Small server rooms run their equipment from a UPS of 2 to 6 kVA. When the UPS has to be tested, repaired or swapped, the equipment must stay on. These sites need a rackmount maintenance bypass panel. It is wired once between the mains, the UPS and the load, and lets one technician move the load to the mains and back without an interruption. The technician first sets the UPS to its internal bypass, so both supplies are in phase. The UPS must be testable while the load runs from the mains, and must then be dead at both ends for removal.

An electrician wires in three cables from the rear, without exposing the factory wiring. Some sites hang the panel from the front posts alone, others use our rail kit. It works indoors up to 40 °C, without a fan.

We are a sheet-metal and panel-wiring shop. A dedicated tool must pay for itself within two years.

| Item | Target or limit |
|---|---|
| Volume | 2,000 a year |
| Supply | 230 V, 32 A breaker upstream |
| Outlets | Four IEC 60320 C19, each protected at 16 A and resettable from outside |
| Loss at 32 A | Under 1% |
| Rack | EIA-310, 2U: body under 450 wide, 88.1 high; post holes 465.1 and 76.2 apart |
| Rail kit | Two M4 screws a side, 60 apart, 35 from the rear |
| Overall depth | 800 mm |
| Mass with mounting parts | 15 kg |
| Cables | Three half-inch glands (22.2 mm holes); live cores to 10 mm², earths 6 to 16 mm² |
| Plug forces | 150 N in, 60 N out, no lasting bend |
| Hand force on the changeover control | 150 N |
| Bare live metal | 4 mm from the case, also with 250 N under the floor; out of reach of a 12 mm finger |
| Earth path | 0.1 Ω |
| Factory cost | €350 |

---

**What the brief asks of the structure and the circuit**

The panel passes 230 V × 32 A = 7,360 W, so 1% is 74 W. The structural cases are a plug pushed in at 150 N, a hand on the changeover control, a push under the floor, and the whole unit hanging from its front.

**Moving the load without a gap**

1. *One rotary cam switch does the changeover.* Separate switches for each path would leave the order to the technician, and one wrong move drops the load. An ordinary changeover switch breaks before it makes, which also drops it. A bought six-pole cam switch, rated 40 A and make-before-break, fixes the order. It has three double-pole stages: A joins mains to the UPS, B the UPS to the load, and C mains to the load.
   - Normal: A and B shut.
   - Test: A and C shut. C closes before B opens.
   - Bypass: only C shut, so both poles of the UPS are open at both ends.

2. *The knob has a long bar.* The positions are 60° apart. The bar's tail reaches 32 mm from the shaft, so 150 N there gives 4.8 N m; I design for 5. Four M4 studs on a 48 mm square take it into the front panel, at 5,000 / (4 × 33.9) = 37 N each. In Bypass a loose 1.5 mm steel plate fits over the bar, and a padlock holds it on a steel eye 53 mm from the shaft, which takes 4,800 / 53 = 91 N. Without this lock, a turn to Test could make the feed live again while someone unwires the UPS.

**Fitting outlets, protection and cable entries into one 2U rear**

3. *Breakers, not fuses.* They reset from outside and need no spares.

4. *Outlets sit above their breakers.* In a single row, four 54 mm outlet flanges and four 51 mm handle guards take 420 of the 432 mm width, which leaves no room for three glands. Stacked, the flange and guard take 34 + 27 = 61 mm of an 84 mm plate. The outlet plate is then 287.5 mm wide, and a 142.5 mm wiring cover beside it holds three knockouts.

5. *Each breaker handle lies between two steel lips.* The lips stand 15 mm high. At both ends of its throw the handle is about 1 mm below them, so a passing cable does not easily catch it.

**Keeping the electrician out of the factory wiring**

6. *The field terminals are in a walled bay at the front, on the right as seen from the rear.* With terminals at the rear, six 32 A wires would each run some 435 mm further to the switch, about 2.6 m of 10 mm² wire per panel. The cost aim speaks against that. The depth allowance lets the bay have its own length of case, instead of being stacked over the busbars. The cables run up a channel beside a divider, and the bay has its own 216 × 210 mm cover.

7. *The two inner walls are bare galvanised steel.* They bond through toothed washers without masking. The divider's rear flange carries the neighbouring edges of both rear plates, and the installer's earth cores turn round its front bend, not a cut edge.

**A case that is stiff enough at 15 kg**

8. *The shell is 1.5 mm steel.* It has about 0.76 m² of surface. In 2 mm sheet it would gain 0.76 × 0.5 × 7.85 = 3 kg and bring the unit to 15.9 kg. Tapped collars give M3 screws 2.8 mm of thread and M4 screws 3 mm.

9. *A 2 mm angle rail backs the outlets.* Taken as a beam between its end screws, the plate alone sees about 9,260 N mm from 150 N on an inner outlet. At a section through a window and a breaker hole only 37 mm of sheet remains, so the stress is over 600 MPa. The rail's ledge is 20 mm deep and has a section modulus of 133 mm³, which brings this to about 70 MPa. The outlet screws are tapped into the rail.

10. *The floor has a 13 mm upturned lip at the rear.* It stiffens the floor under the line busbar and passes just below the breakers.

11. *Loose rack ears serve both kinds of site.* They are 2.5 mm S235, one shape for both sides, with four M4 screws each. Hanging from them, the unit loads the lower rack screws with about 127 N × 330 / 76.2 / 2 = 275 N each.

**Live metal and earth**

12. *The line busbar is a 3 mm copper comb on the breakers' line posts.* Its spine is 5 mm wide, so 32 A gives at most 2.1 A/mm². It runs 8.5 mm above the steel floor, over a 1 mm polycarbonate sheet. A screw of any length in the rail-kit holes passes 8.5 mm from it.

13. *The neutral bar is 12 × 6 mm brass on two 25 mm insulating pillars.* The earth bar is 10 × 15 mm brass, with three tunnel terminals for the installer's bare earths and four ways for lugs.

14. *Earth is never switched and, but for the guards, does not rely on painted joints.* The front panel, lid, both covers and outlet rail have earth leads. The guards have none: painted, on a painted plate, they need bare spots where they meet it. Each outlet has its own wire from the rail's stud. The M4 earth screw outside is for a rack bonding lead and holds nothing inside.

**How each family is made**

- Case sheets, covers, ears, lock plate and its eye: turret punch, press brake where bent, powder coat. No dedicated dies. This asks for one inside bend radius per sheet, reliefs at corners, and masked threads and earth spots.
- Inner walls: the same, in galvanised sheet, uncoated.
- Guards, 8,000 a year: a progressive die. This is the one sheet piece whose numbers may repay one.
- Knob: injection moulded in glass-filled V0 nylon, cored out round its hub, with draft.
- Line busbar: laser cut, drilled, tinned.
- Brass bars: sawn, drilled, tapped, tinned. Threads are at least 1.5 diameters long.
- Insulating sheet: steel-rule die.
- Harness: 10 mm² at 32 A (3.2 A/mm²), 4 mm² at 16 A, and 6 mm² earth leads, sleeved where the installer works.

**Bought**

Cam switch, four C19 outlets, four 16 A magnetic breakers, six-way terminal block for 10 mm², insulating pillars, snap bushing, P-clips, sleeving, lugs, clinch hardware and screws.

**Order of assembly**

1. Weld the rail to the outlet plate, the earth stud to the wiring cover and the padlock's eye to the front panel; press in studs and nuts; coat.
2. Fit the divider, insulating sheet and bay wall, then the bushing, pillars, terminal block and both brass bars.
3. On the bench, bolt the switch and knob to the front panel. Screw the panel in.
4. On the bench, fit outlets, breakers, guards, line busbar and lugs to the outlet plate. Lower it in over the floor's lip.
5. Fit the wiring cover with its earth lead, then connect and clip the harness.
6. Connect the earth leads of lid and access cover, and screw both on.
7. Test earth continuity, insulation and contact overlap. Pack the ears, their eight screws and the lock plate.

**Check against the brief**

- Volume: processes are chosen for 2,000 a year.
- Supply: met by rating, with a 40 A switch, a 57 A terminal block and 10 mm² wires; that they carry 32 A in the warm case is to be tested.
- No gap in supply: the switch is specified make-before-break; overlap to be tested on every unit.
- UPS testable, then dead at both ends: met. It stays fed in Test, and in Bypass both poles are open at both ends. The lock plate and a padlock hold the knob there with a few degrees of play; that no contact closes within them is to be tested.
- Outlets: met, four C19, each with a 16 A breaker.
- Loss: estimated at 25 W, or 0.3%, without vents or fan; to be tested, with the temperature rise at 40 °C.
- Rack: met. The body is 432 wide and 86.5 high, and 443.2 wide over the ears' screw heads. The ears' slots are 465.1 and 76.2 apart.
- Rail kit: met, two tapped M4 holes a side, 60 apart and 35 from the rear.
- Depth: met, 701 of 800 mm from guard lips to knob.
- Mass: met as drawn, 12.9 of 15 kg with ears. The solenoid lock and inner cover must stay within the remaining 2 kg, and so must the rail kit if the buyer counts it.
- Cables: the holes and terminals are met, with three 22.2 mm knockouts, 10 mm² terminals and 6 mm tunnels. A whole cable with three 10 mm² cores is too thick: the 6 mm cores fill a 13 mm circle, the sheath brings it to some 16 mm, and half-inch glands commonly stop near 14 mm. I ask the buyer: may the holes and glands be larger?
- Factory wiring not exposed: missed in part. The walls hide the switch, breakers and busbars, and sleeves cover the earth leads beside the field terminals and in the channel. But the factory wires between terminal block and bushing, and two earth leads among them, lie open in the bay. A screwed inner cover must close over the block's factory side and these wires. Its fixing and its way in have to be worked out: it must cover some 200 mm from the bay wall, while the opening above is 182 mm wide, and the access cover's earth lead has to pass it.
- Plug forces: about 34 MPa is estimated in the plate at the rail's end, and more near the corner screws. The divider's flange, with the plate's screws 25 mm from its bend, sees about 130 N × 25 / 28.7 = 113 MPa; to be tested.
- Hand force: 4.8 N m against a 5 N m design load; to be tested.
- Hanging on the ears: about 130 MPa estimated in the ears; to be tested.
- Live clearance: 8.5 mm unloaded. By estimate 250 N lifts the floor 1.7 mm, which leaves about 6.8 mm; to be tested.
- Finger: the seams, tapped holes and bend reliefs are all far under 12 mm; to be tested with a test finger.
- Earth path: to be tested, once the guards have their bare spots.
- Cost: not costed. Case sheets punched without dies, the short 32 A wiring and bought switchgear serve it; the two locks and the inner cover add to it.
- Tool payback: not costed, for the guard's die, the knob's mould and the insulating sheet's steel-rule die.

One risk I do not accept: nothing stops a technician from turning the knob while the UPS is still on its inverter, which could join two supplies out of phase. The switch needs a solenoid lock that frees the step between Normal and Test only while the UPS signals internal bypass; its signal entry, and its release when the UPS is dead, have to be worked out.

Trade-offs, of which I accept the second and the last:
- The electrician feeds cables blind along 430 mm of channel, and reaches the terminals from above, which needs free space over the panel. The brief has it wired from the rear, which this misses, so I ask the buyer: may this be done before the panel goes into the rack?
- A breaker handle stands just over 1 mm proud of its guard in mid-throw.
- The lock plate is loose, so a site can mislay it, and cannot lock the knob without it. A steel cord must tie it to the panel.
- Replacing the panel itself means isolating the mains and unwiring it.

The model that follows does not have the solenoid lock, the inner cover, the lock plate's cord or the guards' bare spots yet. I hold its release for these, for the costing and for the buyer's answers on wiring and glands: the lock, cord and bare spots for safety, the rest for the brief.

design.py (build123d, millimetres) builds the pieces and their assembly, and ends with product, the parts list, where each made piece names the folder of its shop programs. Its other words: bodies: what moves as one, the first standing still; joins: how the copies of a body hold; joints: a tree, each at 0 in the pose drawn; holds_by: the pair that keeps a setting, or hand, or load; stops: copies that meet at the end of a range; cables: drawn only; order: each copy with the way it comes from, and how far; show: about six seconds of the product at work; beside: lies by the product; yearly: how many are made in a year; spec: the ratings, loads, sizes and flows of such a product; tools: tool points with their payload. Part 1 of 2:

FILE: design.py
"""Rack maintenance bypass panel, 2U, 230 V, 32 A. The rear, with its outlets, faces -y."""
from math import cos, radians, tan

from build123d import *


# Case. Sheet is bent to an inside radius of one thickness.
W, D, H = 432, 660, 85  # H: to the underside of the lid; EIA-310 2U allows 450 x 88.1
MID = H / 2
T, FLANGE, FOOT = 1.5, 16, 22
COLLAR = {3: 1.3, 4: 1.5}  # height of a tapped collar by its thread: all that the metal of the hole gives
RELIEF, SETBACK, NOTCH = 3.5, 5.5, 1.5  # bend reliefs: from the floor or top, from the rear, and beside a flange
FLOOR_LIP, FLOOR_LIP_X = 13, (-196, 52)  # upturned rear edge, which stiffens the floor under the line busbar
CLEAR_M3, CLEAR_M4, LOOSE_M4, SUNK_D = 3.4, 4.5, 5, 5.6  # loose where bends or separate units set the mating holes
GAP = 0.5  # between the edges of two sheets
SCREW_X = W / 2 - 9
BRACKET_Y, BRACKET_Z = (25, 50), (MID - 30, MID + 30)  # tapped for the rack ears, from the front
CLEAT_Y = 35  # tapped for a rail kit; neither these holes nor the ears' point at bare live metal
SIDE_HOLES = [(y, z) for y in (CLEAT_Y, *(D - back for back in BRACKET_Y)) for z in BRACKET_Z]
BEAD, BEAD_DEPTH, BEADS = (40, 6, 2.5), 1.5, [(79, MID + s * 16) for s in (-1, 1)]  # sunk into each side

# Rack ears, supplied loose with their screws: EIA-310 2U, 482.6 x 88.1, holes 465.1 and 76.2 apart
EAR_REACH, EAR_H, EAR_SLOT_OUT, EAR_RISE = (482.6 - W) / 2, 88.1, (465.1 - W) / 2, 76.2
EAR_T, EAR_L, EAR_R, EAR_SLOT = 2.5, 60, 3, (9, 6.8)
EAR_HOLES = [(back, z - MID) for back in BRACKET_Y for z in BRACKET_Z]
KIT = (W / 2 + 6, 345)  # corner of the place where they lie

# Lid, and the access cover over the field terminals
ACCESS_Y, LID_EDGE, LID_R = 450, 10, 1.5
FRONT_ROW = D - LID_EDGE
LID_ROWS = (20, 230, ACCESS_Y - LID_EDGE)
BAY_SCREWS = [(26, ACCESS_Y - LID_EDGE), (LID_EDGE, ACCESS_Y + LID_EDGE)]
DIVIDER_SCREW = (81, LID_ROWS[0])  # holds the lid's rear edge down
LID_SCREWS = [(s * SCREW_X, y) for s in (-1, 1) for y in LID_ROWS] + [(-SCREW_X, FRONT_ROW), (-LID_EDGE, FRONT_ROW), BAY_SCREWS[0], DIVIDER_SCREW]
ACCESS_SCREWS = [(x, y) for x in (LID_EDGE, SCREW_X) for y in (ACCESS_Y + LID_EDGE, FRONT_ROW)]
LID_OUTLINE = [(-W / 2, 0), (W / 2, 0), (W / 2, ACCESS_Y - GAP), (-GAP, ACCESS_Y - GAP), (-GAP, D), (-W / 2, D)]

# Rear plates; sizes on a plate count from its middle
SEAM_X, SEAM, CORNER_R, PLATE_H = 72.5, 2, 3, H - 2 * GAP
PLATE_W, COVER_W = W / 2 + SEAM_X - SEAM / 2, W / 2 - SEAM_X - SEAM / 2
PLATE_X, COVER_X = (PLATE_W - W) / 2, (W - COVER_W) / 2
SCREW_INSET, SCREW_RISE = W / 2 - SCREW_X, 69
SCREW_Z = (MID - SCREW_RISE / 2, MID + SCREW_RISE / 2)
SEAM_SCREW_X = (SEAM_X - SEAM / 2 - SCREW_INSET, SEAM_X + SEAM / 2 + SCREW_INSET)
WAYS = (-99.5, -39, 39, 99.5)
OUTLET_UP, BREAKER_UP = 16.5, -19
KNOCKOUTS, KNOCKOUT_D, KNOCKOUT_DEPTH = [(-37.5, 14), (37.5, 14), (0, -14)], 22.2, 1.2  # half-inch conduit

# Outlet: IEC 60320 C19, for pins 6 x 2
OUTLET_FLANGE, OUTLET_H, OUTLET_SCREWS, OUTLET_SEAT = (54, 34, 8), 3.5, 45, 1.7
OUTLET_GROOVE, OUTLET_BOSS = (35, 26.5, 5), (28, 20, 3.5)
OUTLET_HOLES = [(x + s * OUTLET_SCREWS / 2, OUTLET_UP) for x in WAYS for s in (-1, 1)]
PINS = {"N": (-6.5, -4), "L": (6.5, -4), "E": (0, 4)}
OUTLET_BODY, OUTLET_WINDOW, OUTLET_DEPTH, PLUG_DEPTH, TAB = (37.5, 29, 5.5), (38, 29.5, 5), 26, 21, 9
RECEPTACLE, TAB_BARE = (9.5, 4.5, 19), 1  # insulated push-on for a 6.3 tab
RAIL_T, RAIL_L, RAIL_DOWN, RAIL_UP, RAIL_LEDGE, RAIL_HOLE = 2, 253, -7.5, 41, 20, 10  # angle behind the outlets
PEG_D, PEG_H, PEGS = 3.2, 1.2, [(s * 76, OUTLET_UP + 8) for s in (-1, 1)]  # locate it for welding, under the outlets' flanges

# Breaker and its guard
BREAKER_SCREWS, HANDLE_X, BOSS_D, BOSS_H, BOSS_HOLE = 42, 5, 16, 1.5, 17.2
BREAKER_HOLES = [(x + s * BREAKER_SCREWS / 2, BREAKER_UP) for x in WAYS for s in (-1, 1)]
HANDLE_L, HANDLE_T, HANDLE_W, PIVOT, HUB_R, THROW = 20, 5.5, 6.5, 5, 5, 30
HANDLE_LEAN = (1, 1, 1, -1)
BREAKER_BODY, POST_X, POST_SEAT, TAPPED = (50.8, 19.1, 42), 12.5, 44, 9
GUARD_L, GUARD_W, GUARD_T, GUARD_WINDOW, WINDOW_R = 51, 27, 1.5, 17, 0.8
LIP_H, LIP_FOOT, LIP_TOP, LIP_R = 15, 5, 36, 10

# Front panel, switch and knob
PANEL_HALF, PANEL_TOP_HALF = W / 2 - T - 0.3, W / 2 - FLANGE - 2 * GAP  # room for coat and bends
PANEL_CORNER, PANEL_NOTCH, PANEL_SIDE_Z = H - T - 0.3, H - 4, (T + RELIEF, H - 2.5)  # face and sides reach up to the chassis' top flanges
SWITCH_X, STEP, SHAFT_HOLE = -98.5, 60, 10
FRONT_SIDE_Z, FRONT_FLOOR_X = (MID - 18, MID + 18), (-150, 150)
SWITCH_HOLES, SWITCH_PLATE, SWITCH_D, SWITCH_L = 48, 4, 54, 80
# Stage A joins mains to the UPS (Normal, Test), B the UPS to the load (Normal), C mains to the load (Test, Bypass)
STAGES, STAGE_W, POLE_UP, RECESS = {"B": 31, "C": 49, "A": 67}, 64, 8, 2
SHAFT, SHAFT_L, KNOB_LIFT = 6, 19, 1  # square shaft, from the panel's face
SKIRT_D, SKIRT_RIM, SKIRT_H, KNOB_H = 38, 3.5, 5.5, 25
KNOB_SEAT, KNOB_BORE = 20.5, 8
KNOB_WALL, KNOB_HUB, SOCKET = 2, 7.1, SHAFT + 0.15
GRIP_FOOT, GRIP_TOP = (-19.5, 32, 11, 16, 8), (-16, 29, 9, 12, 6)  # nose, tail, and widths at nose, shaft and tail
NOSE_TOP, NOSE_H = -9, 15
NOSE = Plane(origin=(NOSE_TOP, 0, KNOB_H), x_dir=(0, 1, 0), z_dir=(NOSE_H - KNOB_H, 0, NOSE_TOP - GRIP_TOP[0]))

# Lock for Bypass: a loose plate over the bar, which a padlock holds on an eye beside the knob
LOCK_X, LOCK_T, LOCK_FOOT, LOCK_W, LOCK_H, LOCK_UP, LOCK_HOLE = 52, 2, 16, 16, 22, 13, 8
LOCK_PLATE, LOCK_MIDDLE = (85, 64, 6), (19.5, -5)
LOCK_WINDOW = [(-20, -6.5), (0, -8.5), (16, -8.5), (32.5, -5)]  # one flank, along the bar

# Wiring channel and terminal bay
DIVIDER_X, DIVIDER_LIP, DIVIDER_EAR = 90.5, 55.5, 2  # a gland's locknut, 27 across flats, turns beside it
BAY_X, BAY_Y, BAY_LEDGE, CROSS_LEDGE = -20, 430, 38, 28
BAY_END, CROSS_END = D - FLANGE - GAP, DIVIDER_X - FLANGE - GAP
FOOT_IN = 14  # from a wall to the floor studs that locate, hold and earth it
DIVIDER_FEET = [(DIVIDER_X - FOOT_IN, y) for y in (40, 220, 400)]
BAY_FEET = [(BAY_X + FOOT_IN, y) for y in (450, 620)] + [(55, BAY_Y + FOOT_IN)]
BUSH_Y, BUSH_D = 605, 32
BLOCK, BLOCK_PITCH, BLOCK_STUDS = (135, 535), 15, 108
BLOCK_FOOT, BLOCK_DEEP, BLOCK_H, BLOCK_WIRE = 5, 40, 34, 16
BLOCK_WAYS = [(k - 2.5) * BLOCK_PITCH for k in range(6)]  # line and neutral of UPS feed, mains and UPS return

# Busbars and what carries them
BAR_T, BAR_W, BAR_PITCH, BAR_END = 6, 12, 15, 7
NEUTRAL_WAYS, EARTH_WAYS = ([(k - (n - 1) / 2) * BAR_PITCH for k in range(n)] for n in (5, 7))
NEUTRAL_FIXING, EARTH_FIXING = (2 * (ways[-1] + BAR_PITCH) for ways in (NEUTRAL_WAYS, EARTH_WAYS))
EARTH_W, EARTH_H, TUNNEL_D, TUNNEL_Z = 10, 15, 6, 4.5  # pillar terminals with M5 screws, for 6 to 16 mm2
CLAMP_L, CLAMP_TIP = 16, 2.24  # supplied run down onto the floor of the tunnel
FIELD_WAYS, LEAD_WAYS = EARTH_WAYS[1:4], EARTH_WAYS[:1] + EARTH_WAYS[4:]  # for the installer's three earths, and for the harness
COMB_T, SPINE, SPINE_DROP, FEED_X, FEED_PAD = 3, 5, 8.5, 6, 16  # comb on the breakers' line posts
FINGERS = [x - POST_X for x in WAYS]
NEUTRAL, EARTH = (PLATE_X, 270), (30, 530)  # a screwdriver fits between the neutral bar and the breakers
BAY_STUD, CHANNEL_STUD, LID_STUD, ACCESS_STUD = (60, 464), (185, 40), (-185, 360), (60, 630)  # earth studs
CHASSIS_STUDS = [BAY_STUD, CHANNEL_STUD, LID_STUD]  # the last lies under the lid's own
FRONT_STUD_X, FRONT_STUD_IN, RAIL_STUD_IN = 100, 8.5, 12  # 7.5 or more from a free edge
WELD_STUD_UP, WELD_FOOT = 24, (5.5, 0.8)  # inside the wiring cover, whose face stays whole
PILLAR_H, PILLAR_TAPPED, STANDOFF_H, STUD_L, LONG_STUD = 25, 11, 8, 12, 15
LINER, LINER_T, LINER_Y = (240, 280, 5), 1, 150
LOOM_X, CLIP_Y, CLIP_ARM, CLIP_D = -110, (380, 490), 17, 16
LUG_T, LUG_L, LUG_UP, TOOTHED, WASHER, NUT = 1, 19, 3.4, 0.5, 0.8, 3.2
PILLARS = [(NEUTRAL[0] + s * NEUTRAL_FIXING / 2, NEUTRAL[1]) for s in (-1, 1)]
STANDOFFS = [(EARTH[0], EARTH[1] + s * EARTH_FIXING / 2) for s in (-1, 1)]
BLOCK_FEET = [(BLOCK[0] + s * BLOCK_STUDS / 2, BLOCK[1]) for s in (-1, 1)]
CLIPS = [(LOOM_X - CLIP_ARM, y) for y in CLIP_Y]
FLOOR_STUDS = PILLARS + CLIPS + DIVIDER_FEET + BAY_FEET
FLOOR_SCREWS = [(x, FRONT_ROW) for x in FRONT_FLOOR_X]
STUD_HOLE, STANDOFF_HOLE, CLINCH_HOLE, CLINCH_H = 4, 7.1, 5.4, 2

ON_BASE = (Align.CENTER, Align.CENTER, Align.MIN)
UNDER_TOP = (Align.CENTER, Align.CENTER, Align.MAX)


# Places on the faces of the case, with z pointing out of the face
def top(x, y, z=H):
    return Pos(x, y, z)


def under(x, y, z=0):
    return Pos(x, y, z) * Rot(180, 0, 0)


def rear(x, z, y=0):
    return Pos(x, y, z) * Rot(90, 0, 0)


def front(x, z, y=D):
    return Pos(x, y, z) * Rot(-90, 0, 180)


def side(s, y, z, x=W / 2):
    return Pos(s * x, y, z) * Rot(0, s * 90, 0)


def grid(dx, dy):
    return [(sx * dx / 2, sy * dy / 2) for sx in (-1, 1) for sy in (-1, 1)]


# Sheet features, added to the part being built
def fold(plane, points, start, end, t=T):
    """Bent sheet whose middle line runs through points, from start to end along the plane's normal."""
    with BuildSketch(plane.offset(start)) as section:
        with BuildLine():
            FilletPolyline(*points, radius=1.5 * t)
        trace(line_width=t)
    extrude(section.sketch, end - start, dir=plane.z_dir)


def slab(x0, x1, y0, y1, z0, z1, mode=Mode.ADD):
    with Locations((min(x0, x1), y0, z0)):
        Box(abs(x1 - x0), y1 - y0, z1 - z0, align=Align.MIN, mode=mode)


def holes(places, d, depth=T):
    with Locations(*places):
        Cylinder(d / 2, depth, align=UNDER_TOP, mode=Mode.SUBTRACT)


def collars(places, thread):
    with Locations(*places):
        Cylinder((thread + T) / 2, T + COLLAR[thread], align=UNDER_TOP)
    holes(places, thread, T + COLLAR[thread])


def countersinks(places):
    with Locations(*places):
        CounterSinkHole(CLEAR_M3 / 2, SUNK_D / 2, T, 90)


def bead(place):
    for depth, mode in ((T + BEAD_DEPTH, Mode.ADD), (BEAD_DEPTH, Mode.SUBTRACT)):
        with BuildSketch(Plane(place).offset(-depth)) as bottom:
            RectangleRounded(*BEAD, rotation=90)
        extrude(bottom.sketch, BEAD_DEPTH, taper=-45, mode=mode)


ALONG_Y = Plane(origin=(0, 0, 0), x_dir=(0, 0, 1), z_dir=(0, 1, 0))  # sections in (z, x)
LOW, HIGH = 1.5 * T, H - T / 2  # middle of a flange on the floor, and of one under the lid
WEB_Z = (T + RELIEF, H - RELIEF)  # upright bends of inner walls


def make_chassis():
    wall, lip = (W - T) / 2, W / 2 - FLANGE
    with BuildPart() as part:
        fold(ALONG_Y, [(HIGH, -lip), (HIGH, -wall), (T / 2, -wall), (T / 2, wall), (HIGH, wall), (HIGH, lip)], SETBACK, D)
        slab(SETBACK - W / 2, FLOOR_LIP_X[0] - NOTCH, T, SETBACK, 0, T)
        slab(FLOOR_LIP_X[1] + NOTCH, W / 2 - SETBACK, T, SETBACK, 0, T)
        fold(Plane.YZ, [(SETBACK, T / 2), (LOW, T / 2), (LOW, FLOOR_LIP)], *FLOOR_LIP_X)
        for s in (-1, 1):
            fold(Plane.XY, [(s * wall, SETBACK), (s * wall, LOW), (s * lip, LOW)], RELIEF, H - RELIEF)
            collars([rear(s * SCREW_X, z, T) for z in SCREW_Z], 4)
            collars([side(s, y, z) for y, z in SIDE_HOLES], 4)
            for y, z in BEADS:
                bead(side(s, y, z))
            countersinks([side(s, FRONT_ROW, z) for z in FRONT_SIDE_Z])
        collars([top(x, y) for x, y in LID_SCREWS + ACCESS_SCREWS if abs(x) == SCREW_X], 3)
        countersinks([under(*p) for p in FLOOR_SCREWS])
        holes([under(*p) for p in FLOOR_STUDS + BLOCK_FEET + CHASSIS_STUDS], STUD_HOLE)
        holes([under(*p) for p in STANDOFFS], STANDOFF_HOLE)
    return part.part


def make_front_panel():
    """A shallow pan between the sides of the chassis; y = 0 is its face."""
    wall, face = PANEL_HALF - T / 2, PANEL_HALF - 2 * T
    with BuildPart() as part:
        slab(-face, face, -T, 0, 3 * T, H - 2 * T)
        fold(Plane.XY, [(-wall, -FLANGE), (-wall, -T / 2), (wall, -T / 2), (wall, -FLANGE)], *PANEL_SIDE_Z)
        fold(Plane.YZ, [(-FLANGE, LOW), (-T / 2, LOW), (-T / 2, MID)], -face, face)
        fold(Plane.YZ, [(-FLANGE, HIGH), (-T / 2, HIGH), (-T / 2, MID)], -PANEL_TOP_HALF, PANEL_TOP_HALF)
        for s in (-1, 1):
            slab(s * PANEL_TOP_HALF, s * face, -T, 0, MID, PANEL_CORNER)
            slab(s * PANEL_TOP_HALF, s * (PANEL_TOP_HALF + NOTCH), -T, 0, PANEL_NOTCH, H, Mode.SUBTRACT)
        collars([top(s * LID_EDGE, -LID_EDGE) for s in (-1, 1)], 3)
        collars([under(x, -LID_EDGE, T) for x in FRONT_FLOOR_X], 3)
        collars([side(s, -LID_EDGE, z, PANEL_HALF) for s in (-1, 1) for z in FRONT_SIDE_Z], 3)
        holes([under(FRONT_STUD_X, -FRONT_STUD_IN, T)], STUD_HOLE)
        holes([front(SWITCH_X, MID, 0)], SHAFT_HOLE)
        holes([front(SWITCH_X + x, MID + z, 0) for x, z in grid(SWITCH_HOLES, SWITCH_HOLES)], STUD_HOLE)
    return part.part


def make_lid():
    with BuildPart() as part:
        with BuildSketch() as outline:
            Polygon(*LID_OUTLINE, align=None)
            fillet([v for v in outline.vertices() if abs(v.X) > W / 4 or v.Y > ACCESS_Y], LID_R)
        extrude(amount=T)
        countersinks([top(*p, T) for p in LID_SCREWS])
        holes([top(*LID_STUD, T)], STUD_HOLE)
    return part.part


def make_access_cover():
    with BuildPart() as part:
        slab(0, W / 2, 0, D - ACCESS_Y, 0, T)
        fillet(part.edges().filter_by(Axis.Z), LID_R)
        holes([top(ACCESS_STUD[0], ACCESS_STUD[1] - ACCESS_Y, T)], STUD_HOLE)
        countersinks([top(x, y - ACCESS_Y, T) for x, y in ACCESS_SCREWS])
    return part.part


def rear_plate(width):
    with BuildSketch() as outline:
        RectangleRounded(width, PLATE_H, CORNER_R)
    extrude(outline.sketch, -T)
    holes(grid(width - 2 * SCREW_INSET, SCREW_RISE), LOOSE_M4)


def outlet_windows(depth):
    with BuildSketch() as windows:
        with Locations(*[(x, OUTLET_UP) for x in WAYS]):
            RectangleRounded(*OUTLET_WINDOW)
    extrude(windows.sketch, -depth, mode=Mode.SUBTRACT)


def make_outlet_rail():
    """Takes the outlets' screws and their earth stud, and carries the push and pull of plugs to the ends of the plate."""
    web, ledge = -RAIL_T / 2, RAIL_UP - RAIL_T / 2
    with BuildPart() as part:
        fold(Plane.YZ, [(RAIL_DOWN, web), (ledge, web), (ledge, -RAIL_LEDGE)], -RAIL_L / 2, RAIL_L / 2, RAIL_T)
        outlet_windows(RAIL_T)
        holes(OUTLET_HOLES, 3, RAIL_T)  # tapped
        holes([(0, 0)], RAIL_HOLE, RAIL_T)  # clears the earth screw's nut
        holes([front(0, -RAIL_STUD_IN, RAIL_UP)], STUD_HOLE, RAIL_T)
        with Locations(*PEGS):
            Cylinder(PEG_D / 2, PEG_H, align=ON_BASE)
        holes([under(*p, -RAIL_T) for p in PEGS], PEG_D, PEG_H)
    return part.part


def make_outlet_plate():
    with BuildPart() as part:
        rear_plate(PLATE_W)
        outlet_windows(T)
        holes(OUTLET_HOLES + PEGS, CLEAR_M3)
        holes([(x + HANDLE_X, BREAKER_UP) for x in WAYS], BOSS_HOLE)
        holes(BREAKER_HOLES, CLEAR_M3)
        holes([(0, 0)], CLINCH_HOLE)  # the user's earth screw, which holds nothing inside
    return part.part


def make_wiring_cover():
    with BuildPart() as part:
        rear_plate(COVER_W)
        # The knockout tool leaves each slug hanging by pips; its rim is drawn whole
        with Locations(*KNOCKOUTS):
            Cylinder(KNOCKOUT_D / 2, T + KNOCKOUT_DEPTH, align=UNDER_TOP)
        holes(KNOCKOUTS, KNOCKOUT_D, KNOCKOUT_DEPTH)
    return part.part


def make_divider():
    """Wall of the wiring channel. Its bare rear flange carries both plates and shows between them; cables turn round its front bend."""
    wall, lip, neck, end = DIVIDER_X - T / 2, DIVIDER_X - FLANGE, DIVIDER_X - RELIEF, BAY_Y + T / 2
    with BuildPart() as part:
        fold(ALONG_Y, [(LOW, DIVIDER_X - FOOT), (LOW, wall), (HIGH, wall), (HIGH, lip)], SETBACK + T, BAY_Y + T - SETBACK)
        fold(Plane.XY, [(lip, end), (wall, end), (wall, LOW), (neck, LOW)], *WEB_Z)
        slab(DIVIDER_LIP, neck, T, 2 * T, DIVIDER_EAR, H - GAP)
        collars([rear(x, z, T) for x in SEAM_SCREW_X for z in SCREW_Z], 4)
        collars([top(*DIVIDER_SCREW)], 3)
        holes([under(*p, T) for p in DIVIDER_FEET], LOOSE_M4)
    return part.part

def make_bay_wall():
    """An L round the terminal bay; its ledges carry the edges of the lid and the access cover."""
    x, y = BAY_X + T / 2, BAY_Y + T / 2
    with BuildPart() as part:
        fold(Plane.XY, [(x, D - 2 * T), (x, y), (CROSS_END, y)], *WEB_Z)
        fold(ALONG_Y, [(LOW, BAY_X + FOOT), (LOW, x), (HIGH, x), (HIGH, BAY_X + BAY_LEDGE)], BAY_Y + SETBACK, BAY_END)
        fold(Plane.YZ, [(BAY_Y + FOOT, LOW), (y, LOW), (y, HIGH), (BAY_Y + CROSS_LEDGE, HIGH)], BAY_X + BAY_LEDGE + GAP, CROSS_END)
        collars([top(*p) for p in BAY_SCREWS], 3)
        holes([under(*p, T) for p in BAY_FEET], LOOSE_M4)
        holes([side(-1, BUSH_Y, MID, -BAY_X)], BUSH_D)
    return part.part


def make_ear():
    """Serves either side: z = 0 bears on the chassis, and x = 0 is flush with the front."""
    middle = EAR_T / 2
    with BuildPart() as part:
        fold(Plane.XZ, [(EAR_L, middle), (middle, middle), (middle, EAR_REACH)], -EAR_H / 2, EAR_H / 2, EAR_T)
        fillet(part.edges().filter_by(Axis.Z).group_by(Axis.X)[-1] + part.edges().filter_by(Axis.X).group_by(Axis.Z)[-1], EAR_R)
        holes([(*p, EAR_T) for p in EAR_HOLES], CLEAR_M4, EAR_T)
        with BuildSketch(Plane.YZ):
            with Locations(*[(s * EAR_RISE / 2, EAR_SLOT_OUT) for s in (-1, 1)]):
                SlotOverall(*EAR_SLOT, rotation=90)
        extrude(amount=EAR_T, mode=Mode.SUBTRACT)
    return part.part

def make_guard():
    wall = (GUARD_W - GUARD_T) / 2
    with BuildPart() as part:
        fold(Plane.YZ, [(-wall, LIP_H), (-wall, GUARD_T / 2), (wall, GUARD_T / 2), (wall, LIP_H)], -GUARD_L / 2, GUARD_L / 2, GUARD_T)
        with BuildSketch(Plane.XZ) as lip:
            Polygon((-GUARD_L / 2, 0), (GUARD_L / 2, 0), (GUARD_L / 2, LIP_FOOT), (LIP_TOP / 2, LIP_H), (-LIP_TOP / 2, LIP_H), (-GUARD_L / 2, LIP_FOOT), align=None)
            fillet(lip.vertices().group_by(Axis.Y)[-1], LIP_R)
        extrude(amount=GUARD_W, both=True, mode=Mode.INTERSECT)
        with BuildSketch():
            with Locations((HANDLE_X, 0)):
                RectangleRounded(GUARD_WINDOW, GUARD_WINDOW, WINDOW_R)
        extrude(amount=GUARD_T, mode=Mode.SUBTRACT)
        holes([(s * BREAKER_SCREWS / 2, 0, GUARD_T) for s in (-1, 1)], CLEAR_M3, GUARD_T)
    return part.part


def knob_bar(inset):
    """The bar, or with an inset the hollow in it."""
    with BuildPart() as bar:
        for z, (nose, tail, a, b, c) in ((0, GRIP_FOOT), (KNOB_H - inset, GRIP_TOP)):
            with BuildSketch(Plane.XY.offset(z)):
                with BuildLine():
                    flank = ThreePointArc((nose + inset, a / 2 - inset), (0, b / 2 - inset), (tail - inset, c / 2 - inset))
                    mirror(flank, Plane.XZ)
                    for end in (flank @ 0, flank @ 1):
                        Line(end, (end.X, -end.Y))
                make_face()
        loft(ruled=True)
        split(bisect_by=NOSE.offset(-inset), keep=Keep.BOTTOM)
    return bar.part


def make_knob():
    """Its nose points to -x, at the position that is set."""
    r = SKIRT_D / 2
    with BuildPart() as part:
        with BuildSketch(Plane.XZ) as skirt:
            Polygon((0, 0), (r, 0), (r - 0.2, SKIRT_RIM), (r - 2.5, SKIRT_H), (0, SKIRT_H), align=None)
            fillet(skirt.vertices().group_by(Axis.Y)[1], 1.5)
        revolve()
        with BuildPart() as bar:
            add(knob_bar(0))
            fillet(bar.edges().filter_by(lambda e: e.center().Z > 1), 1.2)
        with BuildPart(mode=Mode.SUBTRACT):  # cored out round the hub
            Cone(r - KNOB_WALL, r - KNOB_WALL - 1, SKIRT_H - KNOB_WALL, align=ON_BASE)
            add(knob_bar(KNOB_WALL))
            Cone(KNOB_HUB, KNOB_HUB + 0.4, KNOB_H, align=ON_BASE, mode=Mode.SUBTRACT)
        with BuildSketch(NOSE):  # pointer
            with Locations((0, 6)):
                Rectangle(1.8, 8)
        extrude(amount=-0.4, taper=45, mode=Mode.SUBTRACT)
        with BuildSketch(Plane.XY.offset(SHAFT_L - KNOB_LIFT)):
            Rectangle(SOCKET, SOCKET)
        extrude(amount=KNOB_LIFT - SHAFT_L, taper=-0.5, mode=Mode.SUBTRACT)
        with Locations((0, 0, KNOB_SEAT)):
            Cone(KNOB_BORE / 2, KNOB_BORE / 2 + 0.1, KNOB_H - KNOB_SEAT, align=ON_BASE, mode=Mode.SUBTRACT)
        holes([(0, 0, KNOB_SEAT)], CLEAR_M3, KNOB_SEAT)
    return part.part


def make_lock_eye():
    """z = 0 is welded to the front panel; the foot points away from the knob."""
    middle = LOCK_T / 2
    with BuildPart() as part:
        fold(Plane.XZ, [(LOCK_FOOT, middle), (middle, middle), (middle, LOCK_H)], -LOCK_W / 2, LOCK_W / 2, LOCK_T)
        fillet(part.edges().filter_by(Axis.X).group_by(Axis.Z)[-1], EAR_R)
        holes([side(1, 0, LOCK_UP, LOCK_T)], LOCK_HOLE, LOCK_T)
    return part.part


def make_lock_plate():
    """Seen from the front, with the shaft at the origin; in use it rests on the knob's skirt."""
    with BuildPart() as part:
        with BuildSketch():
            with Locations(LOCK_MIDDLE):
                RectangleRounded(*LOCK_PLATE)
            Polygon(*LOCK_WINDOW, *[(x, -y) for x, y in reversed(LOCK_WINDOW)], rotation=-STEP, align=None, mode=Mode.SUBTRACT)
            with Locations((LOCK_X + LOCK_T / 2, 0)):
                Rectangle(LOCK_T + 2 * GAP, LOCK_W + 2 * GAP, mode=Mode.SUBTRACT)
        extrude(amount=T)
    return part.part


def make_line_busbar():
    """A comb that feeds the four line posts and passes under the load posts."""
    with BuildPart() as part:
        with BuildSketch() as comb:
            with Locations((FINGERS[0], -SPINE_DROP)):
                Rectangle(FINGERS[-1] - FINGERS[0], SPINE, align=(Align.MIN, Align.MAX))
            for x, width in [(x, BAR_W) for x in FINGERS] + [(FEED_X, FEED_PAD)]:
                with Locations((x, width / 2)):
                    Rectangle(width, width / 2 + SPINE_DROP + SPINE, align=(Align.CENTER, Align.MAX))
            fillet(comb.vertices(), 2)
        extrude(amount=-COMB_T)
        holes([(x, 0) for x in FINGERS], LOOSE_M4, COMB_T)
        holes([(FEED_X, 0)], CLINCH_HOLE, COMB_T)
    return part.part


def terminal_bar(ways, fixing, width, height):
    Box(fixing + 2 * BAR_END, width, height, align=ON_BASE)
    holes([(x, 0, height) for x in ways], 4, height)  # tapped
    holes([(s * fixing / 2, 0, height) for s in (-1, 1)], CLEAR_M4, height)


def make_neutral_busbar():
    with BuildPart() as part:
        terminal_bar(NEUTRAL_WAYS, NEUTRAL_FIXING, BAR_W, BAR_T)
    return part.part


def make_earth_bar():
    with BuildPart() as part:
        terminal_bar(LEAD_WAYS, EARTH_FIXING, EARTH_W, EARTH_H)
        holes([rear(x, TUNNEL_Z, -EARTH_W / 2) for x in FIELD_WAYS], TUNNEL_D, EARTH_W)
        holes([(x, 0, EARTH_H) for x in FIELD_WAYS], 5, EARTH_H - TUNNEL_Z)  # tapped
    return part.part


def make_liner():
    with BuildPart() as part:
        with BuildSketch():
            RectangleRounded(*LINER)
        extrude(amount=LINER_T)
        holes([(x - PLATE_X, y - LINER_Y, LINER_T) for x, y in PILLARS], CLEAR_M4, LINER_T)
    return part.part


# Bought units
def make_outlet():
    with BuildPart() as part:
        with BuildSketch():
            RectangleRounded(*OUTLET_FLANGE)
        extrude(amount=OUTLET_H)
        fillet(part.edges().group_by(Axis.Z)[-1], 0.8)
        with BuildSketch():
            RectangleRounded(*OUTLET_BODY)
        extrude(amount=-OUTLET_DEPTH)
        with BuildSketch(Plane.XY.offset(OUTLET_H)):
            RectangleRounded(*OUTLET_GROOVE)
            RectangleRounded(*OUTLET_BOSS, mode=Mode.SUBTRACT)
        extrude(amount=-PLUG_DEPTH, mode=Mode.SUBTRACT)
        fillet(part.faces().group_by(Axis.Z)[-1].sort_by(lambda f: f.bounding_box().size.X)[0].edges(), 0.6)
        with Locations(*[(s * OUTLET_SCREWS / 2, 0, OUTLET_H) for s in (-1, 1)]):
            CounterBoreHole(CLEAR_M3 / 2, 3, OUTLET_H - OUTLET_SEAT, OUTLET_H)
        with Locations(*[(*p, OUTLET_H) for p in PINS.values()]):
            Box(7.2, 2.8, PLUG_DEPTH, align=UNDER_TOP, mode=Mode.SUBTRACT)
        with Locations(*[(*p, -OUTLET_DEPTH) for p in PINS.values()]):
            Box(6.3, 0.8, TAB, align=UNDER_TOP)
    return part.part


def make_receptacle():
    with BuildPart() as part:
        Box(*RECEPTACLE, align=UNDER_TOP)
        Box(6.3, 0.8, TAB - TAB_BARE, align=UNDER_TOP, mode=Mode.SUBTRACT)
    return part.part


def make_breaker():
    with BuildPart() as part:
        Box(*BREAKER_BODY, align=UNDER_TOP)
        with Locations((HANDLE_X, 0)):
            Cylinder(BOSS_D / 2, BOSS_H, align=ON_BASE)
        with BuildSketch(Plane.XZ):  # the ends of this slot stop the handle
            with Locations((HANDLE_X, -PIVOT)):
                Circle(HUB_R + 0.1)
                foot = HANDLE_T / 2 / cos(radians(THROW))
                mouth = foot + HANDLE_L * tan(radians(THROW))
                Polygon((-foot, 0), (foot, 0), (mouth, HANDLE_L), (-mouth, HANDLE_L), align=None)
        extrude(amount=HANDLE_W / 2 + 0.1, both=True, mode=Mode.SUBTRACT)
        holes([(s * BREAKER_SCREWS / 2, 0) for s in (-1, 1)], 3, TAPPED)
        with Locations(*[(s * POST_X, 0, -BREAKER_BODY[2]) for s in (-1, 1)]):
            Cylinder(4.5, POST_SEAT - BREAKER_BODY[2], align=UNDER_TOP)
        holes([under(s * POST_X, 0, -POST_SEAT) for s in (-1, 1)], 4, TAPPED)
    return part.part


def make_breaker_handle():
    with BuildPart() as part:
        with BuildSketch(Plane.XZ):
            Circle(HUB_R)
            SlotCenterPoint((0, HANDLE_L / 2), (0, HANDLE_L), HANDLE_T)
        extrude(amount=HANDLE_W / 2, both=True)
        with Locations(rear(0, HANDLE_L)):
            Hole(1)
    return part.part


def make_switch():
    """Mounting plate, detent housing with its end stops, and three double-pole stages; z = 0 bears on the panel."""
    with BuildPart() as part:
        with BuildSketch():
            RectangleRounded(STAGE_W, STAGE_W, 5)
        extrude(amount=-SWITCH_PLATE)
        Cylinder(SWITCH_D / 2, SWITCH_L, align=UNDER_TOP)
        for depth in STAGES.values():
            with Locations((0, 0, -depth)):
                Box(STAGE_W, 30, 16)
            holes([Pos(s * STAGE_W / 2, u * POLE_UP, -depth) * Rot(0, s * 90, 0) for s in (-1, 1) for u in (-1, 1)], 7, RECESS)
        holes(grid(SWITCH_HOLES, SWITCH_HOLES), CLEAR_M4, SWITCH_PLATE)
        holes([(0, 0)], 9.1, 20)
    return part.part


def make_switch_shaft():
    with BuildPart() as part:
        Cylinder(4.5, 20, align=UNDER_TOP)
        Box(SHAFT, SHAFT, T + SHAFT_L, align=ON_BASE)
        holes([(0, 0, T + SHAFT_L)], 3, TAPPED)
    return part.part


def make_terminal_block():
    with BuildPart() as part:
        Box(BLOCK_STUDS + 14, 20, BLOCK_FOOT, align=ON_BASE)
        with Locations(*[(x, 0) for x in BLOCK_WAYS]):
            Box(BLOCK_PITCH, BLOCK_DEEP, 24, align=ON_BASE)
            Box(BLOCK_PITCH - 3, BLOCK_DEEP - 4, BLOCK_H, align=ON_BASE)
        for s in (-1, 1):
            holes([Pos(x, s * BLOCK_DEEP / 2, BLOCK_WIRE) * Rot(-s * 90, 0, 0) for x in BLOCK_WAYS], 8, RECESS)
            holes([(x, s * BLOCK_DEEP / 4, BLOCK_H) for x in BLOCK_WAYS], 7, 8)
            holes([(s * BLOCK_STUDS / 2, 0, BLOCK_FOOT)], CLEAR_M4, BLOCK_FOOT)
    return part.part


def make_pillar():
    with BuildPart() as part:
        with BuildSketch():
            RegularPolygon(8, 6, major_radius=False)
        extrude(amount=PILLAR_H)
        holes([under(0, 0), top(0, 0, PILLAR_H)], 4, PILLAR_TAPPED)
    return part.part


def make_bushing():
    r = BUSH_D / 2 - 0.05
    with BuildPart() as part:
        with BuildSketch(Plane.XZ):
            Polygon((r - 1.2, 1.5), (r - 1.2, -8), (r - 0.4, -8), (r + 0.5, -T - 0.2), (r, -T - 0.2), (r, 0), (r + 2, 0), (r + 2, 1.5), align=None)
        revolve()
    return part.part


def make_cable_clip():
    with BuildPart() as part:
        with BuildSketch(Plane.XZ):
            with Locations((-5, 0)):
                Rectangle(CLIP_ARM + 5, 2 * T, align=Align.MIN)
            with Locations((CLIP_ARM, CLIP_D / 2)):
                Circle(CLIP_D / 2)
                Circle(CLIP_D / 2 - T, mode=Mode.SUBTRACT)
        extrude(amount=5, both=True)
        holes([(0, 0, 2 * T)], CLEAR_M4, 2 * T)
    return part.part


def make_ring_lug(barrel):
    with BuildPart() as part:
        with BuildSketch():
            SlotCenterPoint((3, 0), (0, 0), 8)
            Circle(2.15, mode=Mode.SUBTRACT)
        extrude(amount=LUG_T)
        with BuildSketch(Plane.YZ.offset(LUG_L)):
            with Locations((0, LUG_UP)):
                Circle(barrel / 2)
        extrude(amount=-11)
    return part.part


# Fasteners
def cross_recess(z, d):
    with BuildSketch(Plane.XZ) as wing:
        Polygon((-0.55 * d, z), (-0.15 * d, z - 0.5 * d), (0.15 * d, z - 0.5 * d), (0.55 * d, z), align=None)
    for turn in (0, 90):
        extrude(Rot(0, 0, turn) * wing.sketch, 0.11 * d, both=True, mode=Mode.SUBTRACT)


def make_pan_screw(d, length):
    head, height = {3: (5.6, 2.4), 4: (8, 3.1), 5: (9.5, 3.7)}[d]
    with BuildPart() as part:
        Cylinder(head / 2, height, align=ON_BASE)
        fillet(part.edges().group_by(Axis.Z)[-1], 0.55 * height)
        Cylinder(d / 2, length, align=UNDER_TOP)
        chamfer(part.edges().group_by(Axis.Z)[0], 0.12 * d)
        cross_recess(height, d)
    return part.part


def make_sunk_screw():
    with BuildPart() as part:
        Cone(CLEAR_M3 / 2, SUNK_D / 2, (SUNK_D - CLEAR_M3) / 2, align=UNDER_TOP)
        Cylinder(1.5, 6, align=UNDER_TOP)
        cross_recess(0, 3)
    return part.part


def make_toothed_washer(d, outside):
    with BuildPart() as part:
        with BuildSketch():
            Circle(0.42 * outside)
            with PolarLocations(0.42 * outside, 10):
                Rectangle(0.15 * outside, 0.16 * outside)
            Circle(d / 2 + 0.15, mode=Mode.SUBTRACT)
        extrude(amount=TOOTHED)
    return part.part


def make_nut(height=NUT):
    """Plain, or higher with a nylon insert."""
    with BuildPart() as part:
        with BuildSketch():
            RegularPolygon(3.5, 6, major_radius=False)
        extrude(amount=NUT)
        Cylinder(3.3, height, align=ON_BASE)
        Hole(2)
    return part.part


def make_clinch_nut():
    with BuildPart() as part:
        Cylinder(7.9 / 2, CLINCH_H, align=ON_BASE)
        Cylinder(CLINCH_HOLE / 2, 0.9, align=UNDER_TOP)
        Hole(2)
    return part.part


def make_weld_stud():
    with BuildPart() as part:
        Cylinder(WELD_FOOT[0] / 2, WELD_FOOT[1], align=ON_BASE)
        Cylinder(2, STUD_L, align=ON_BASE)
    return part.part


def make_round(d, height, bore=0):
    """Stud, standoff or plain washer."""
    with BuildPart() as part:
        Cylinder(d / 2, height, align=ON_BASE)
        if bore:
            Hole(bore / 2)
    return part.part


# Where things sit
def up(place, z, turn=0):
    return place * Pos(0, 0, z) * Rot(0, 0, turn)


def pair(place, apart, z):
    return [place * Pos(s * apart / 2, 0, z) for s in (-1, 1)]


OUTLETS = [rear(PLATE_X + x, MID + OUTLET_UP) for x in WAYS]
BREAKERS = [rear(PLATE_X + x, MID + BREAKER_UP, T) for x in WAYS]
PIVOTS = [b * Pos(HANDLE_X, 0, -PIVOT) for b in BREAKERS]
PLATE_SCREWS = [rear(x, z) for x in (-SCREW_X, *SEAM_SCREW_X, SCREW_X) for z in SCREW_Z]
SWITCH, KNOB = front(SWITCH_X, MID, D - T), front(SWITCH_X, MID, D + KNOB_LIFT)
SWITCH_STUDS = [rear(SWITCH_X + x, MID + z, D) for x, z in grid(SWITCH_HOLES, SWITCH_HOLES)]
LINE_POSTS, LOAD_POSTS = ([front(PLATE_X + x + s * POST_X, MID + BREAKER_UP, T + POST_SEAT) for x in WAYS] for s in (-1, 1))
NEUTRAL_BAR, EARTH_BAR = Pos(*NEUTRAL, T + LINER_T + PILLAR_H), Pos(*EARTH, STANDOFF_H) * Rot(0, 0, 90)
FEED = front(PLATE_X + FEED_X, MID + BREAKER_UP, T + POST_SEAT)
TABS = [{pole: o * Pos(*p, -OUTLET_DEPTH - TAB_BARE) for pole, p in PINS.items()} for o in OUTLETS]
# Chassis, front panel, lid and both covers have earth studs of their own; the outlets' stud is in the ledge of their rail
EARTH_STUDS = [*[Pos(*p) for p in CHASSIS_STUDS], Pos(FRONT_STUD_X, D - FRONT_STUD_IN, T)]
COVER_STUDS = [under(*LID_STUD, H + T), under(*ACCESS_STUD, H + T)]
WELD_STUD = front(COVER_X, MID + WELD_STUD_UP, T)
OUTLET_STUD = under(PLATE_X, T + RAIL_STUD_IN, MID + RAIL_UP)

LOAD_LUGS = [up(p, 0, 90) for p in LOAD_POSTS]
FEED_LUG, NEUTRAL_FEED = up(FEED, COMB_T, 90), up(NEUTRAL_BAR, BAR_T, 90)
NEUTRAL_LUGS = [up(NEUTRAL_BAR * Pos(x, 0), BAR_T, -90) for x in NEUTRAL_WAYS if x]
EARTH_LUGS = [up(EARTH_BAR * Pos(x, 0), EARTH_H, -90) for x in LEAD_WAYS]
STUD_LUGS = [up(p, T + TOOTHED, turn) for p, turn in zip(EARTH_STUDS + COVER_STUDS, (0, 90, 90, -90, -90, 0))] + [up(WELD_STUD, WELD_FOOT[1] + TOOTHED, 225)]
OUTLET_LUG, *TWIN_LUGS = (up(OUTLET_STUD, RAIL_T + TOOTHED + k * LUG_T, turn) for k, turn in enumerate((-90, -145, -35)))
STACKS = [(p, up(p, LUG_T)) for p in STUD_LUGS] + [(OUTLET_LUG, up(TWIN_LUGS[-1], LUG_T))]  # under and over the lugs of each stud
BUSBAR_SEATS = [up(p, COMB_T) for p in LINE_POSTS] + [up(p, LUG_T) for p in [*LOAD_LUGS, FEED_LUG, NEUTRAL_FEED, *NEUTRAL_LUGS, *EARTH_LUGS]]
FIXING_SEATS = pair(NEUTRAL_BAR, NEUTRAL_FIXING, BAR_T) + pair(EARTH_BAR, EARTH_FIXING, EARTH_H)
WALL_SEATS = [Pos(*p, 2 * T) for p in DIVIDER_FEET + BAY_FEET]  # toothed washers on bare galvanised steel
# Plastic takes a plain washer, and a nut that stays put when it creeps
PLASTIC_SEATS = [up(p, T + SWITCH_PLATE) for p in SWITCH_STUDS] + [Pos(*p, T + BLOCK_FOOT) for p in BLOCK_FEET] + [Pos(*p, 3 * T) for p in CLIPS]

if __name__ == "__main__":
    outlet, receptacle, breaker, handle, guard = make_outlet(), make_receptacle(), make_breaker(), make_breaker_handle(), make_guard()
    pillar, clip, lug, heavy_lug, ear = make_pillar(), make_cable_clip(), make_ring_lug(5.6), make_ring_lug(6.6), make_ear()
    m3, m4, m4_12, m4_20, m5 = (make_pan_screw(*size) for size in ((3, 8), (4, 8), (4, 12), (4, 20), (5, CLAMP_L)))

    toothed3, toothed4, washer = make_toothed_washer(3, 6.6), make_toothed_washer(4, 8.2), make_round(9, WASHER, 4.3)
    sunk, nut, lock_nut, clinch = make_sunk_screw(), make_nut(), make_nut(5), make_clinch_nut()
    stud, long_stud, standoff = make_round(STUD_HOLE, STUD_L), make_round(STUD_HOLE, LONG_STUD), make_round(STANDOFF_HOLE, STANDOFF_H, 4)
    assembly = Compound(children=[
        Location() * make_chassis(),  # Chassis-1
        Pos(0, D, 0) * make_front_panel(),  # Front panel-1
        top(0, 0) * make_lid(),  # Lid-1
        top(0, ACCESS_Y) * make_access_cover(),  # Access cover-1
        rear(PLATE_X, MID) * make_outlet_plate(),  # Outlet plate-1
        rear(PLATE_X, MID, T) * make_outlet_rail(),  # Outlet rail-1
        rear(COVER_X, MID) * make_wiring_cover(),  # Wiring cover-1
        Location() * make_divider(),  # Divider-1
        Location() * make_bay_wall(),  # Bay wall-1
        *[p * outlet for p in OUTLETS],  # Outlet
        *[p * receptacle for tabs in TABS for p in tabs.values()],  # Receptacle
        *[p * breaker for p in BREAKERS],  # Breaker
        *[p * Rot(0, lean * THROW, 0) * handle for p, lean in zip(PIVOTS, HANDLE_LEAN)],  # Breaker handle
        *[up(p, T) * guard for p in BREAKERS],  # Guard
        SWITCH * make_switch(),  # Switch-1
        SWITCH * make_switch_shaft(),  # Switch shaft-1
        KNOB * make_knob(),  # Knob-1
        front(SWITCH_X - LOCK_X, MID) * make_lock_eye(),  # Lock eye-1
        Pos(*BLOCK, T) * make_terminal_block(),  # Terminal block-1
        rear(PLATE_X, MID + BREAKER_UP, T + POST_SEAT) * make_line_busbar(),  # Line busbar-1
        NEUTRAL_BAR * make_neutral_busbar(),  # Neutral busbar-1
        EARTH_BAR * make_earth_bar(),  # Earth bar-1
        Pos(PLATE_X, LINER_Y, T) * make_liner(),  # Insulating sheet-1
        *[Pos(*p, T + LINER_T) * pillar for p in PILLARS],  # Pillar
        side(-1, BUSH_Y, MID, -BAY_X) * make_bushing(),  # Bushing-1
        *[Pos(*p, T) * clip for p in CLIPS],  # Cable clip
        *[p * lug for p in [*STUD_LUGS, OUTLET_LUG, *EARTH_LUGS]],  # Ring lug
        *[p * lug for p in NEUTRAL_LUGS + LOAD_LUGS],  # Branch lug
        *[p * heavy_lug for p in (NEUTRAL_FEED, FEED_LUG)],  # Feed lug
        *[p * heavy_lug for p in TWIN_LUGS],  # Twin lug
        *[Pos(*p) * stud for p in FLOOR_STUDS],  # Floor stud
        *[Pos(*p) * long_stud for p in BLOCK_FEET],  # Block stud
        *[Pos(*p) * standoff for p in STANDOFFS],  # Standoff
        *[p * long_stud for p in SWITCH_STUDS],  # Panel stud
        *[p * toothed4 for p in WALL_SEATS],  # Lock washer
        *[up(p, TOOTHED) * nut for p in WALL_SEATS],  # Nut
        *[p * washer for p in [*PLASTIC_SEATS, rear(PLATE_X, MID)]],  # Washer
        *[up(p, WASHER) * lock_nut for p in PLASTIC_SEATS],  # Lock nut
        *[p * stud for p in [*EARTH_STUDS, OUTLET_STUD]],  # Earth stud
        *[p * stud for p in COVER_STUDS],  # Cover earth stud

        WELD_STUD * make_weld_stud(),  # Weld stud-1
        *[p * toothed4 for below, above in STACKS for p in (up(below, -TOOTHED), above)],  # Earth washer
        *[up(above, TOOTHED) * nut for _, above in STACKS],  # Earth nut
        *[p * clinch for p in (front(PLATE_X, MID, T), FEED * Rot(180, 0, 0))],  # Clinch nut
        *[p * toothed4 for p in PLATE_SCREWS],  # Plate washer
        *[up(p, TOOTHED) * m4 for p in PLATE_SCREWS],  # Plate screw
        *[p * toothed4 for p in BUSBAR_SEATS + FIXING_SEATS],  # Busbar washer
        *[up(p, TOOTHED) * m4 for p in BUSBAR_SEATS],  # Busbar screw
        *[up(p, TOOTHED) * m4_12 for p in FIXING_SEATS[:2]],  # Fixing screw
        *[up(p, TOOTHED) * m4_20 for p in FIXING_SEATS[2:]],  # Earth bar screw
        *[EARTH_BAR * Pos(x, 0, CLAMP_TIP + CLAMP_L) * m5 for x in FIELD_WAYS],  # Terminal screw
        rear(PLATE_X, MID, -WASHER) * m4,  # Earth screw-1
        *[p * m3 for o in OUTLETS for p in pair(o, OUTLET_SCREWS, OUTLET_SEAT)],  # Outlet screw
        *[p * toothed3 for b in BREAKERS for p in pair(b, BREAKER_SCREWS, T + GUARD_T)],  # Breaker washer
        *[p * m3 for b in BREAKERS for p in pair(b, BREAKER_SCREWS, T + GUARD_T + TOOTHED)],  # Breaker screw
        up(KNOB, KNOB_SEAT) * make_round(7, TOOTHED, 3.2),  # Knob washer-1
        up(KNOB, KNOB_SEAT + TOOTHED) * m3,  # Knob screw-1
        *[under(*p) * sunk for p in FLOOR_SCREWS],  # Case screw
        *[side(s, FRONT_ROW, z) * sunk for s in (-1, 1) for z in FRONT_SIDE_Z],  # Case screw
        *[top(*p, H + T) * sunk for p in LID_SCREWS + ACCESS_SCREWS],  # Case screw
        *[Pos(*KIT) * Pos(0, EAR_H / 2 + k * (EAR_H + 5)) * ear for k in range(2)],  # Rack ear
        Pos(KIT[0] + LOCK_PLATE[0] / 2 - LOCK_MIDDLE[0], KIT[1] + 2 * (EAR_H + 5) + LOCK_PLATE[1] / 2 - LOCK_MIDDLE[1], 0) * make_lock_plate(),  # Lock plate-1
        *[Pos(*KIT) * under(6 + 12 * i, -10 - 12 * k, 3.1) * m4 for i in range(4) for k in range(2)],  # Ear screw
    ])


# Harness: an end is a point and the way that the wire leaves it
def lug_end(place, aside=0):
    return (place * Pos(LUG_L, aside, LUG_UP)).position, Plane(place).x_dir


def tab(way, pole):
    return up(TABS[way][pole], -RECEPTACLE[2]).position, (0, 1, 0)


def contact(stage, s, pole):
    """s = 1 on the side of the bay; pole = 1 for line and -1 for neutral."""
    return (SWITCH_X + s * (STAGE_W / 2 - RECESS), D - T - STAGES[stage], MID + pole * POLE_UP), (s, 0, 0)


def terminal(k):
    return (BLOCK[0] + BLOCK_WAYS[k], BLOCK[1] + BLOCK_DEEP / 2 - RECESS, T + BLOCK_WIRE), (0, 1, 0)


def wire(d, colour, start, *stops):
    *via, (end, leaving) = stops
    through = [start, *via, (end, -Vector(leaving))]
    return {"d": d, "finish": f"{colour} plastic", "through": [["case", list(p), list(way)] for p, way in through]}


def bush(dy, dz):
    return [((BAY_X + x, BUSH_Y + dy, MID + dz), (-1, 0, 0)) for x in (14, -4)]


def loom(dx, dz):
    return [((LOOM_X + dx, y, T + CLIP_D / 2 + dz), (0, -1, 0)) for y in (CLIP_Y[1] + 5, CLIP_Y[0] - 5)]


MAIN, LEAD, BRANCH = 6, 4.6, 4  # over the insulation of 10 mm2 (32 A), 6 mm2 (earth leads) and 4 mm2 (16 A)
SLEEVED = 5.4  # over the sleeve of an earth lead where the installer works
cables = []
for k, (pole, colour) in enumerate(((1, "brown"), (-1, "blue"))):
    z = MID + pole * POLE_UP
    cables += [
        wire(MAIN, colour, terminal(k), *bush(-7, 5 * pole), ((SWITCH_X, 562, z), (-1, 0, 0)),
             ((SWITCH_X - 48, 576, z), (0, 1, 0)), contact("A", -1, pole)),  # feed to the UPS
        wire(MAIN, colour, terminal(2 + k), *bush(0, 5 * pole), contact("C", 1, pole)),  # mains
        wire(MAIN, colour, terminal(4 + k), *bush(7, 5 * pole), contact("B", 1, pole)),  # return from the UPS
        wire(MAIN, colour, contact("C", 1, pole), ((SWITCH_X + 46, D - T - 58, z), (0, -1, 0)), contact("A", 1, pole)),  # mains link
        wire(MAIN, colour, contact("B", -1, pole), ((SWITCH_X - 46, D - T - 40, z), (0, -1, 0)), contact("C", -1, pole)),  # load link
    ]
cables += [
    # load line and neutral to their busbars
    wire(MAIN, "brown", contact("C", -1, 1), ((SWITCH_X - 64, 575, 48), (0, -1, 0)), *loom(0, 3.4),
         ((PLATE_X - 25, NEUTRAL[1], 52), (0.2, -1, 0.2)), ((PLATE_X + FEED_X, 76, 66), (0, -1, 0)), lug_end(FEED_LUG)),
    wire(MAIN, "blue", contact("C", -1, -1), ((SWITCH_X - 64, 575, 30), (0, -1, 0)), *loom(-3, -1.8), lug_end(NEUTRAL_FEED)),
    # earth from the bar to the outlets, the chassis and the front panel
    wire(LEAD, "green", lug_end(EARTH_LUGS[3]), ((66, 590, 20), (0, 1, -0.2)), ((48, 605, 20), (-1, 0, 0)), *bush(0, -10.5),
         ((BAY_X - 24, 580, 22), (-0.3, -1, -0.2)), *loom(3.4, -1.6), ((PLATE_X - 8, 320, 56), (0.3, -1, 0.6)), ((PLATE_X, 200, 76), (0, -1, 0)), lug_end(OUTLET_LUG)),
    wire(SLEEVED, "green", lug_end(EARTH_LUGS[0]), ((92, 475, 15), (0, -1, -0.8)), lug_end(STUD_LUGS[0])),
    wire(LEAD, "green", lug_end(EARTH_LUGS[2]), ((84, 580, 10), (1, 1, -0.4)), lug_end(STUD_LUGS[3])),
    # earth to the lid, the access cover and the wiring cover, each with slack to lay it aside
    wire(LEAD, "green", lug_end(STUD_LUGS[2]), ((LID_STUD[0], 510, 8), (0, 1, 0)), ((LID_STUD[0], 545, MID), (0, 0, 1)),
         ((LID_STUD[0], 510, 77), (0, -1, 0)), lug_end(STUD_LUGS[4])),
    wire(SLEEVED, "green", lug_end(EARTH_LUGS[1]), ((74, 550, 50), (0.7, 0.2, 1)), ((140, 565, 68), (1, 0, 0)), ((185, 598, 70), (0, 1, 0)),
         ((140, 630, 76), (-1, 0, 0)), lug_end(STUD_LUGS[5])),
    wire(SLEEVED, "green", lug_end(STUD_LUGS[1]), ((190, 140, 6), (0, 1, 0)), ((198, 160, 24), (0, 0, 1)), ((198, 140, 42), (0, -1, 0)),
         ((170, 26, 40), (-0.2, -1, 0)), lug_end(STUD_LUGS[6])),
]
for way, (x, neutral) in enumerate(zip(WAYS, NEUTRAL_LUGS)):
    s, outer = (-1, 1)[x > 0], way in (0, 3)
    earth = ((PLATE_X + x - s * 20, 72, 72), (s, 0.2, -0.2)) if outer else ((PLATE_X + x - s * 11, 66, 69), (s, 0, -0.5))
    cables += [
        wire(BRANCH, "brown", lug_end(LOAD_LUGS[way]), ((PLATE_X + x + 27, 64, 54), (0, 1, 0)), ((PLATE_X + x + 17, 78, 55), (-1, 0, 0)), tab(way, "L")),
        wire(BRANCH, "blue", lug_end(neutral), tab(way, "N")),
        wire(BRANCH, "green", lug_end(TWIN_LUGS[x > 0], s * (2 if outer else -2)), earth, tab(way, "E")),  # a wire of its own from the stud
    ]


def copies(name, first, last=None):
    """Copies 1 to first, or first to last."""
    return [f"{name}-{k}" for k in (range(first, last + 1) if last else range(1, first + 1))]


def put(way, *names, travel=40):
    return {"put": [n for item in names for n in ([item] if isinstance(item, str) else item)], "from": way, "travel": travel}


def earthing(k, way, *more):
    """Washer, lugs, washer and nut on the k-th earth stud."""
    return [put(way, name) for name in (f"Earth washer-{2 * k - 1}", f"Ring lug-{k}", *more, f"Earth washer-{2 * k}", f"Earth nut-{k}")]


def under_ledge(first, last, dx, dy):
    """Washers and nuts on the feet of an inner wall."""
    return [{"put": copies(name, first, last), "path": [[0, 0, 15], [dx, dy, 0], [0, 0, 80]]} for name in ("Lock washer", "Nut")]
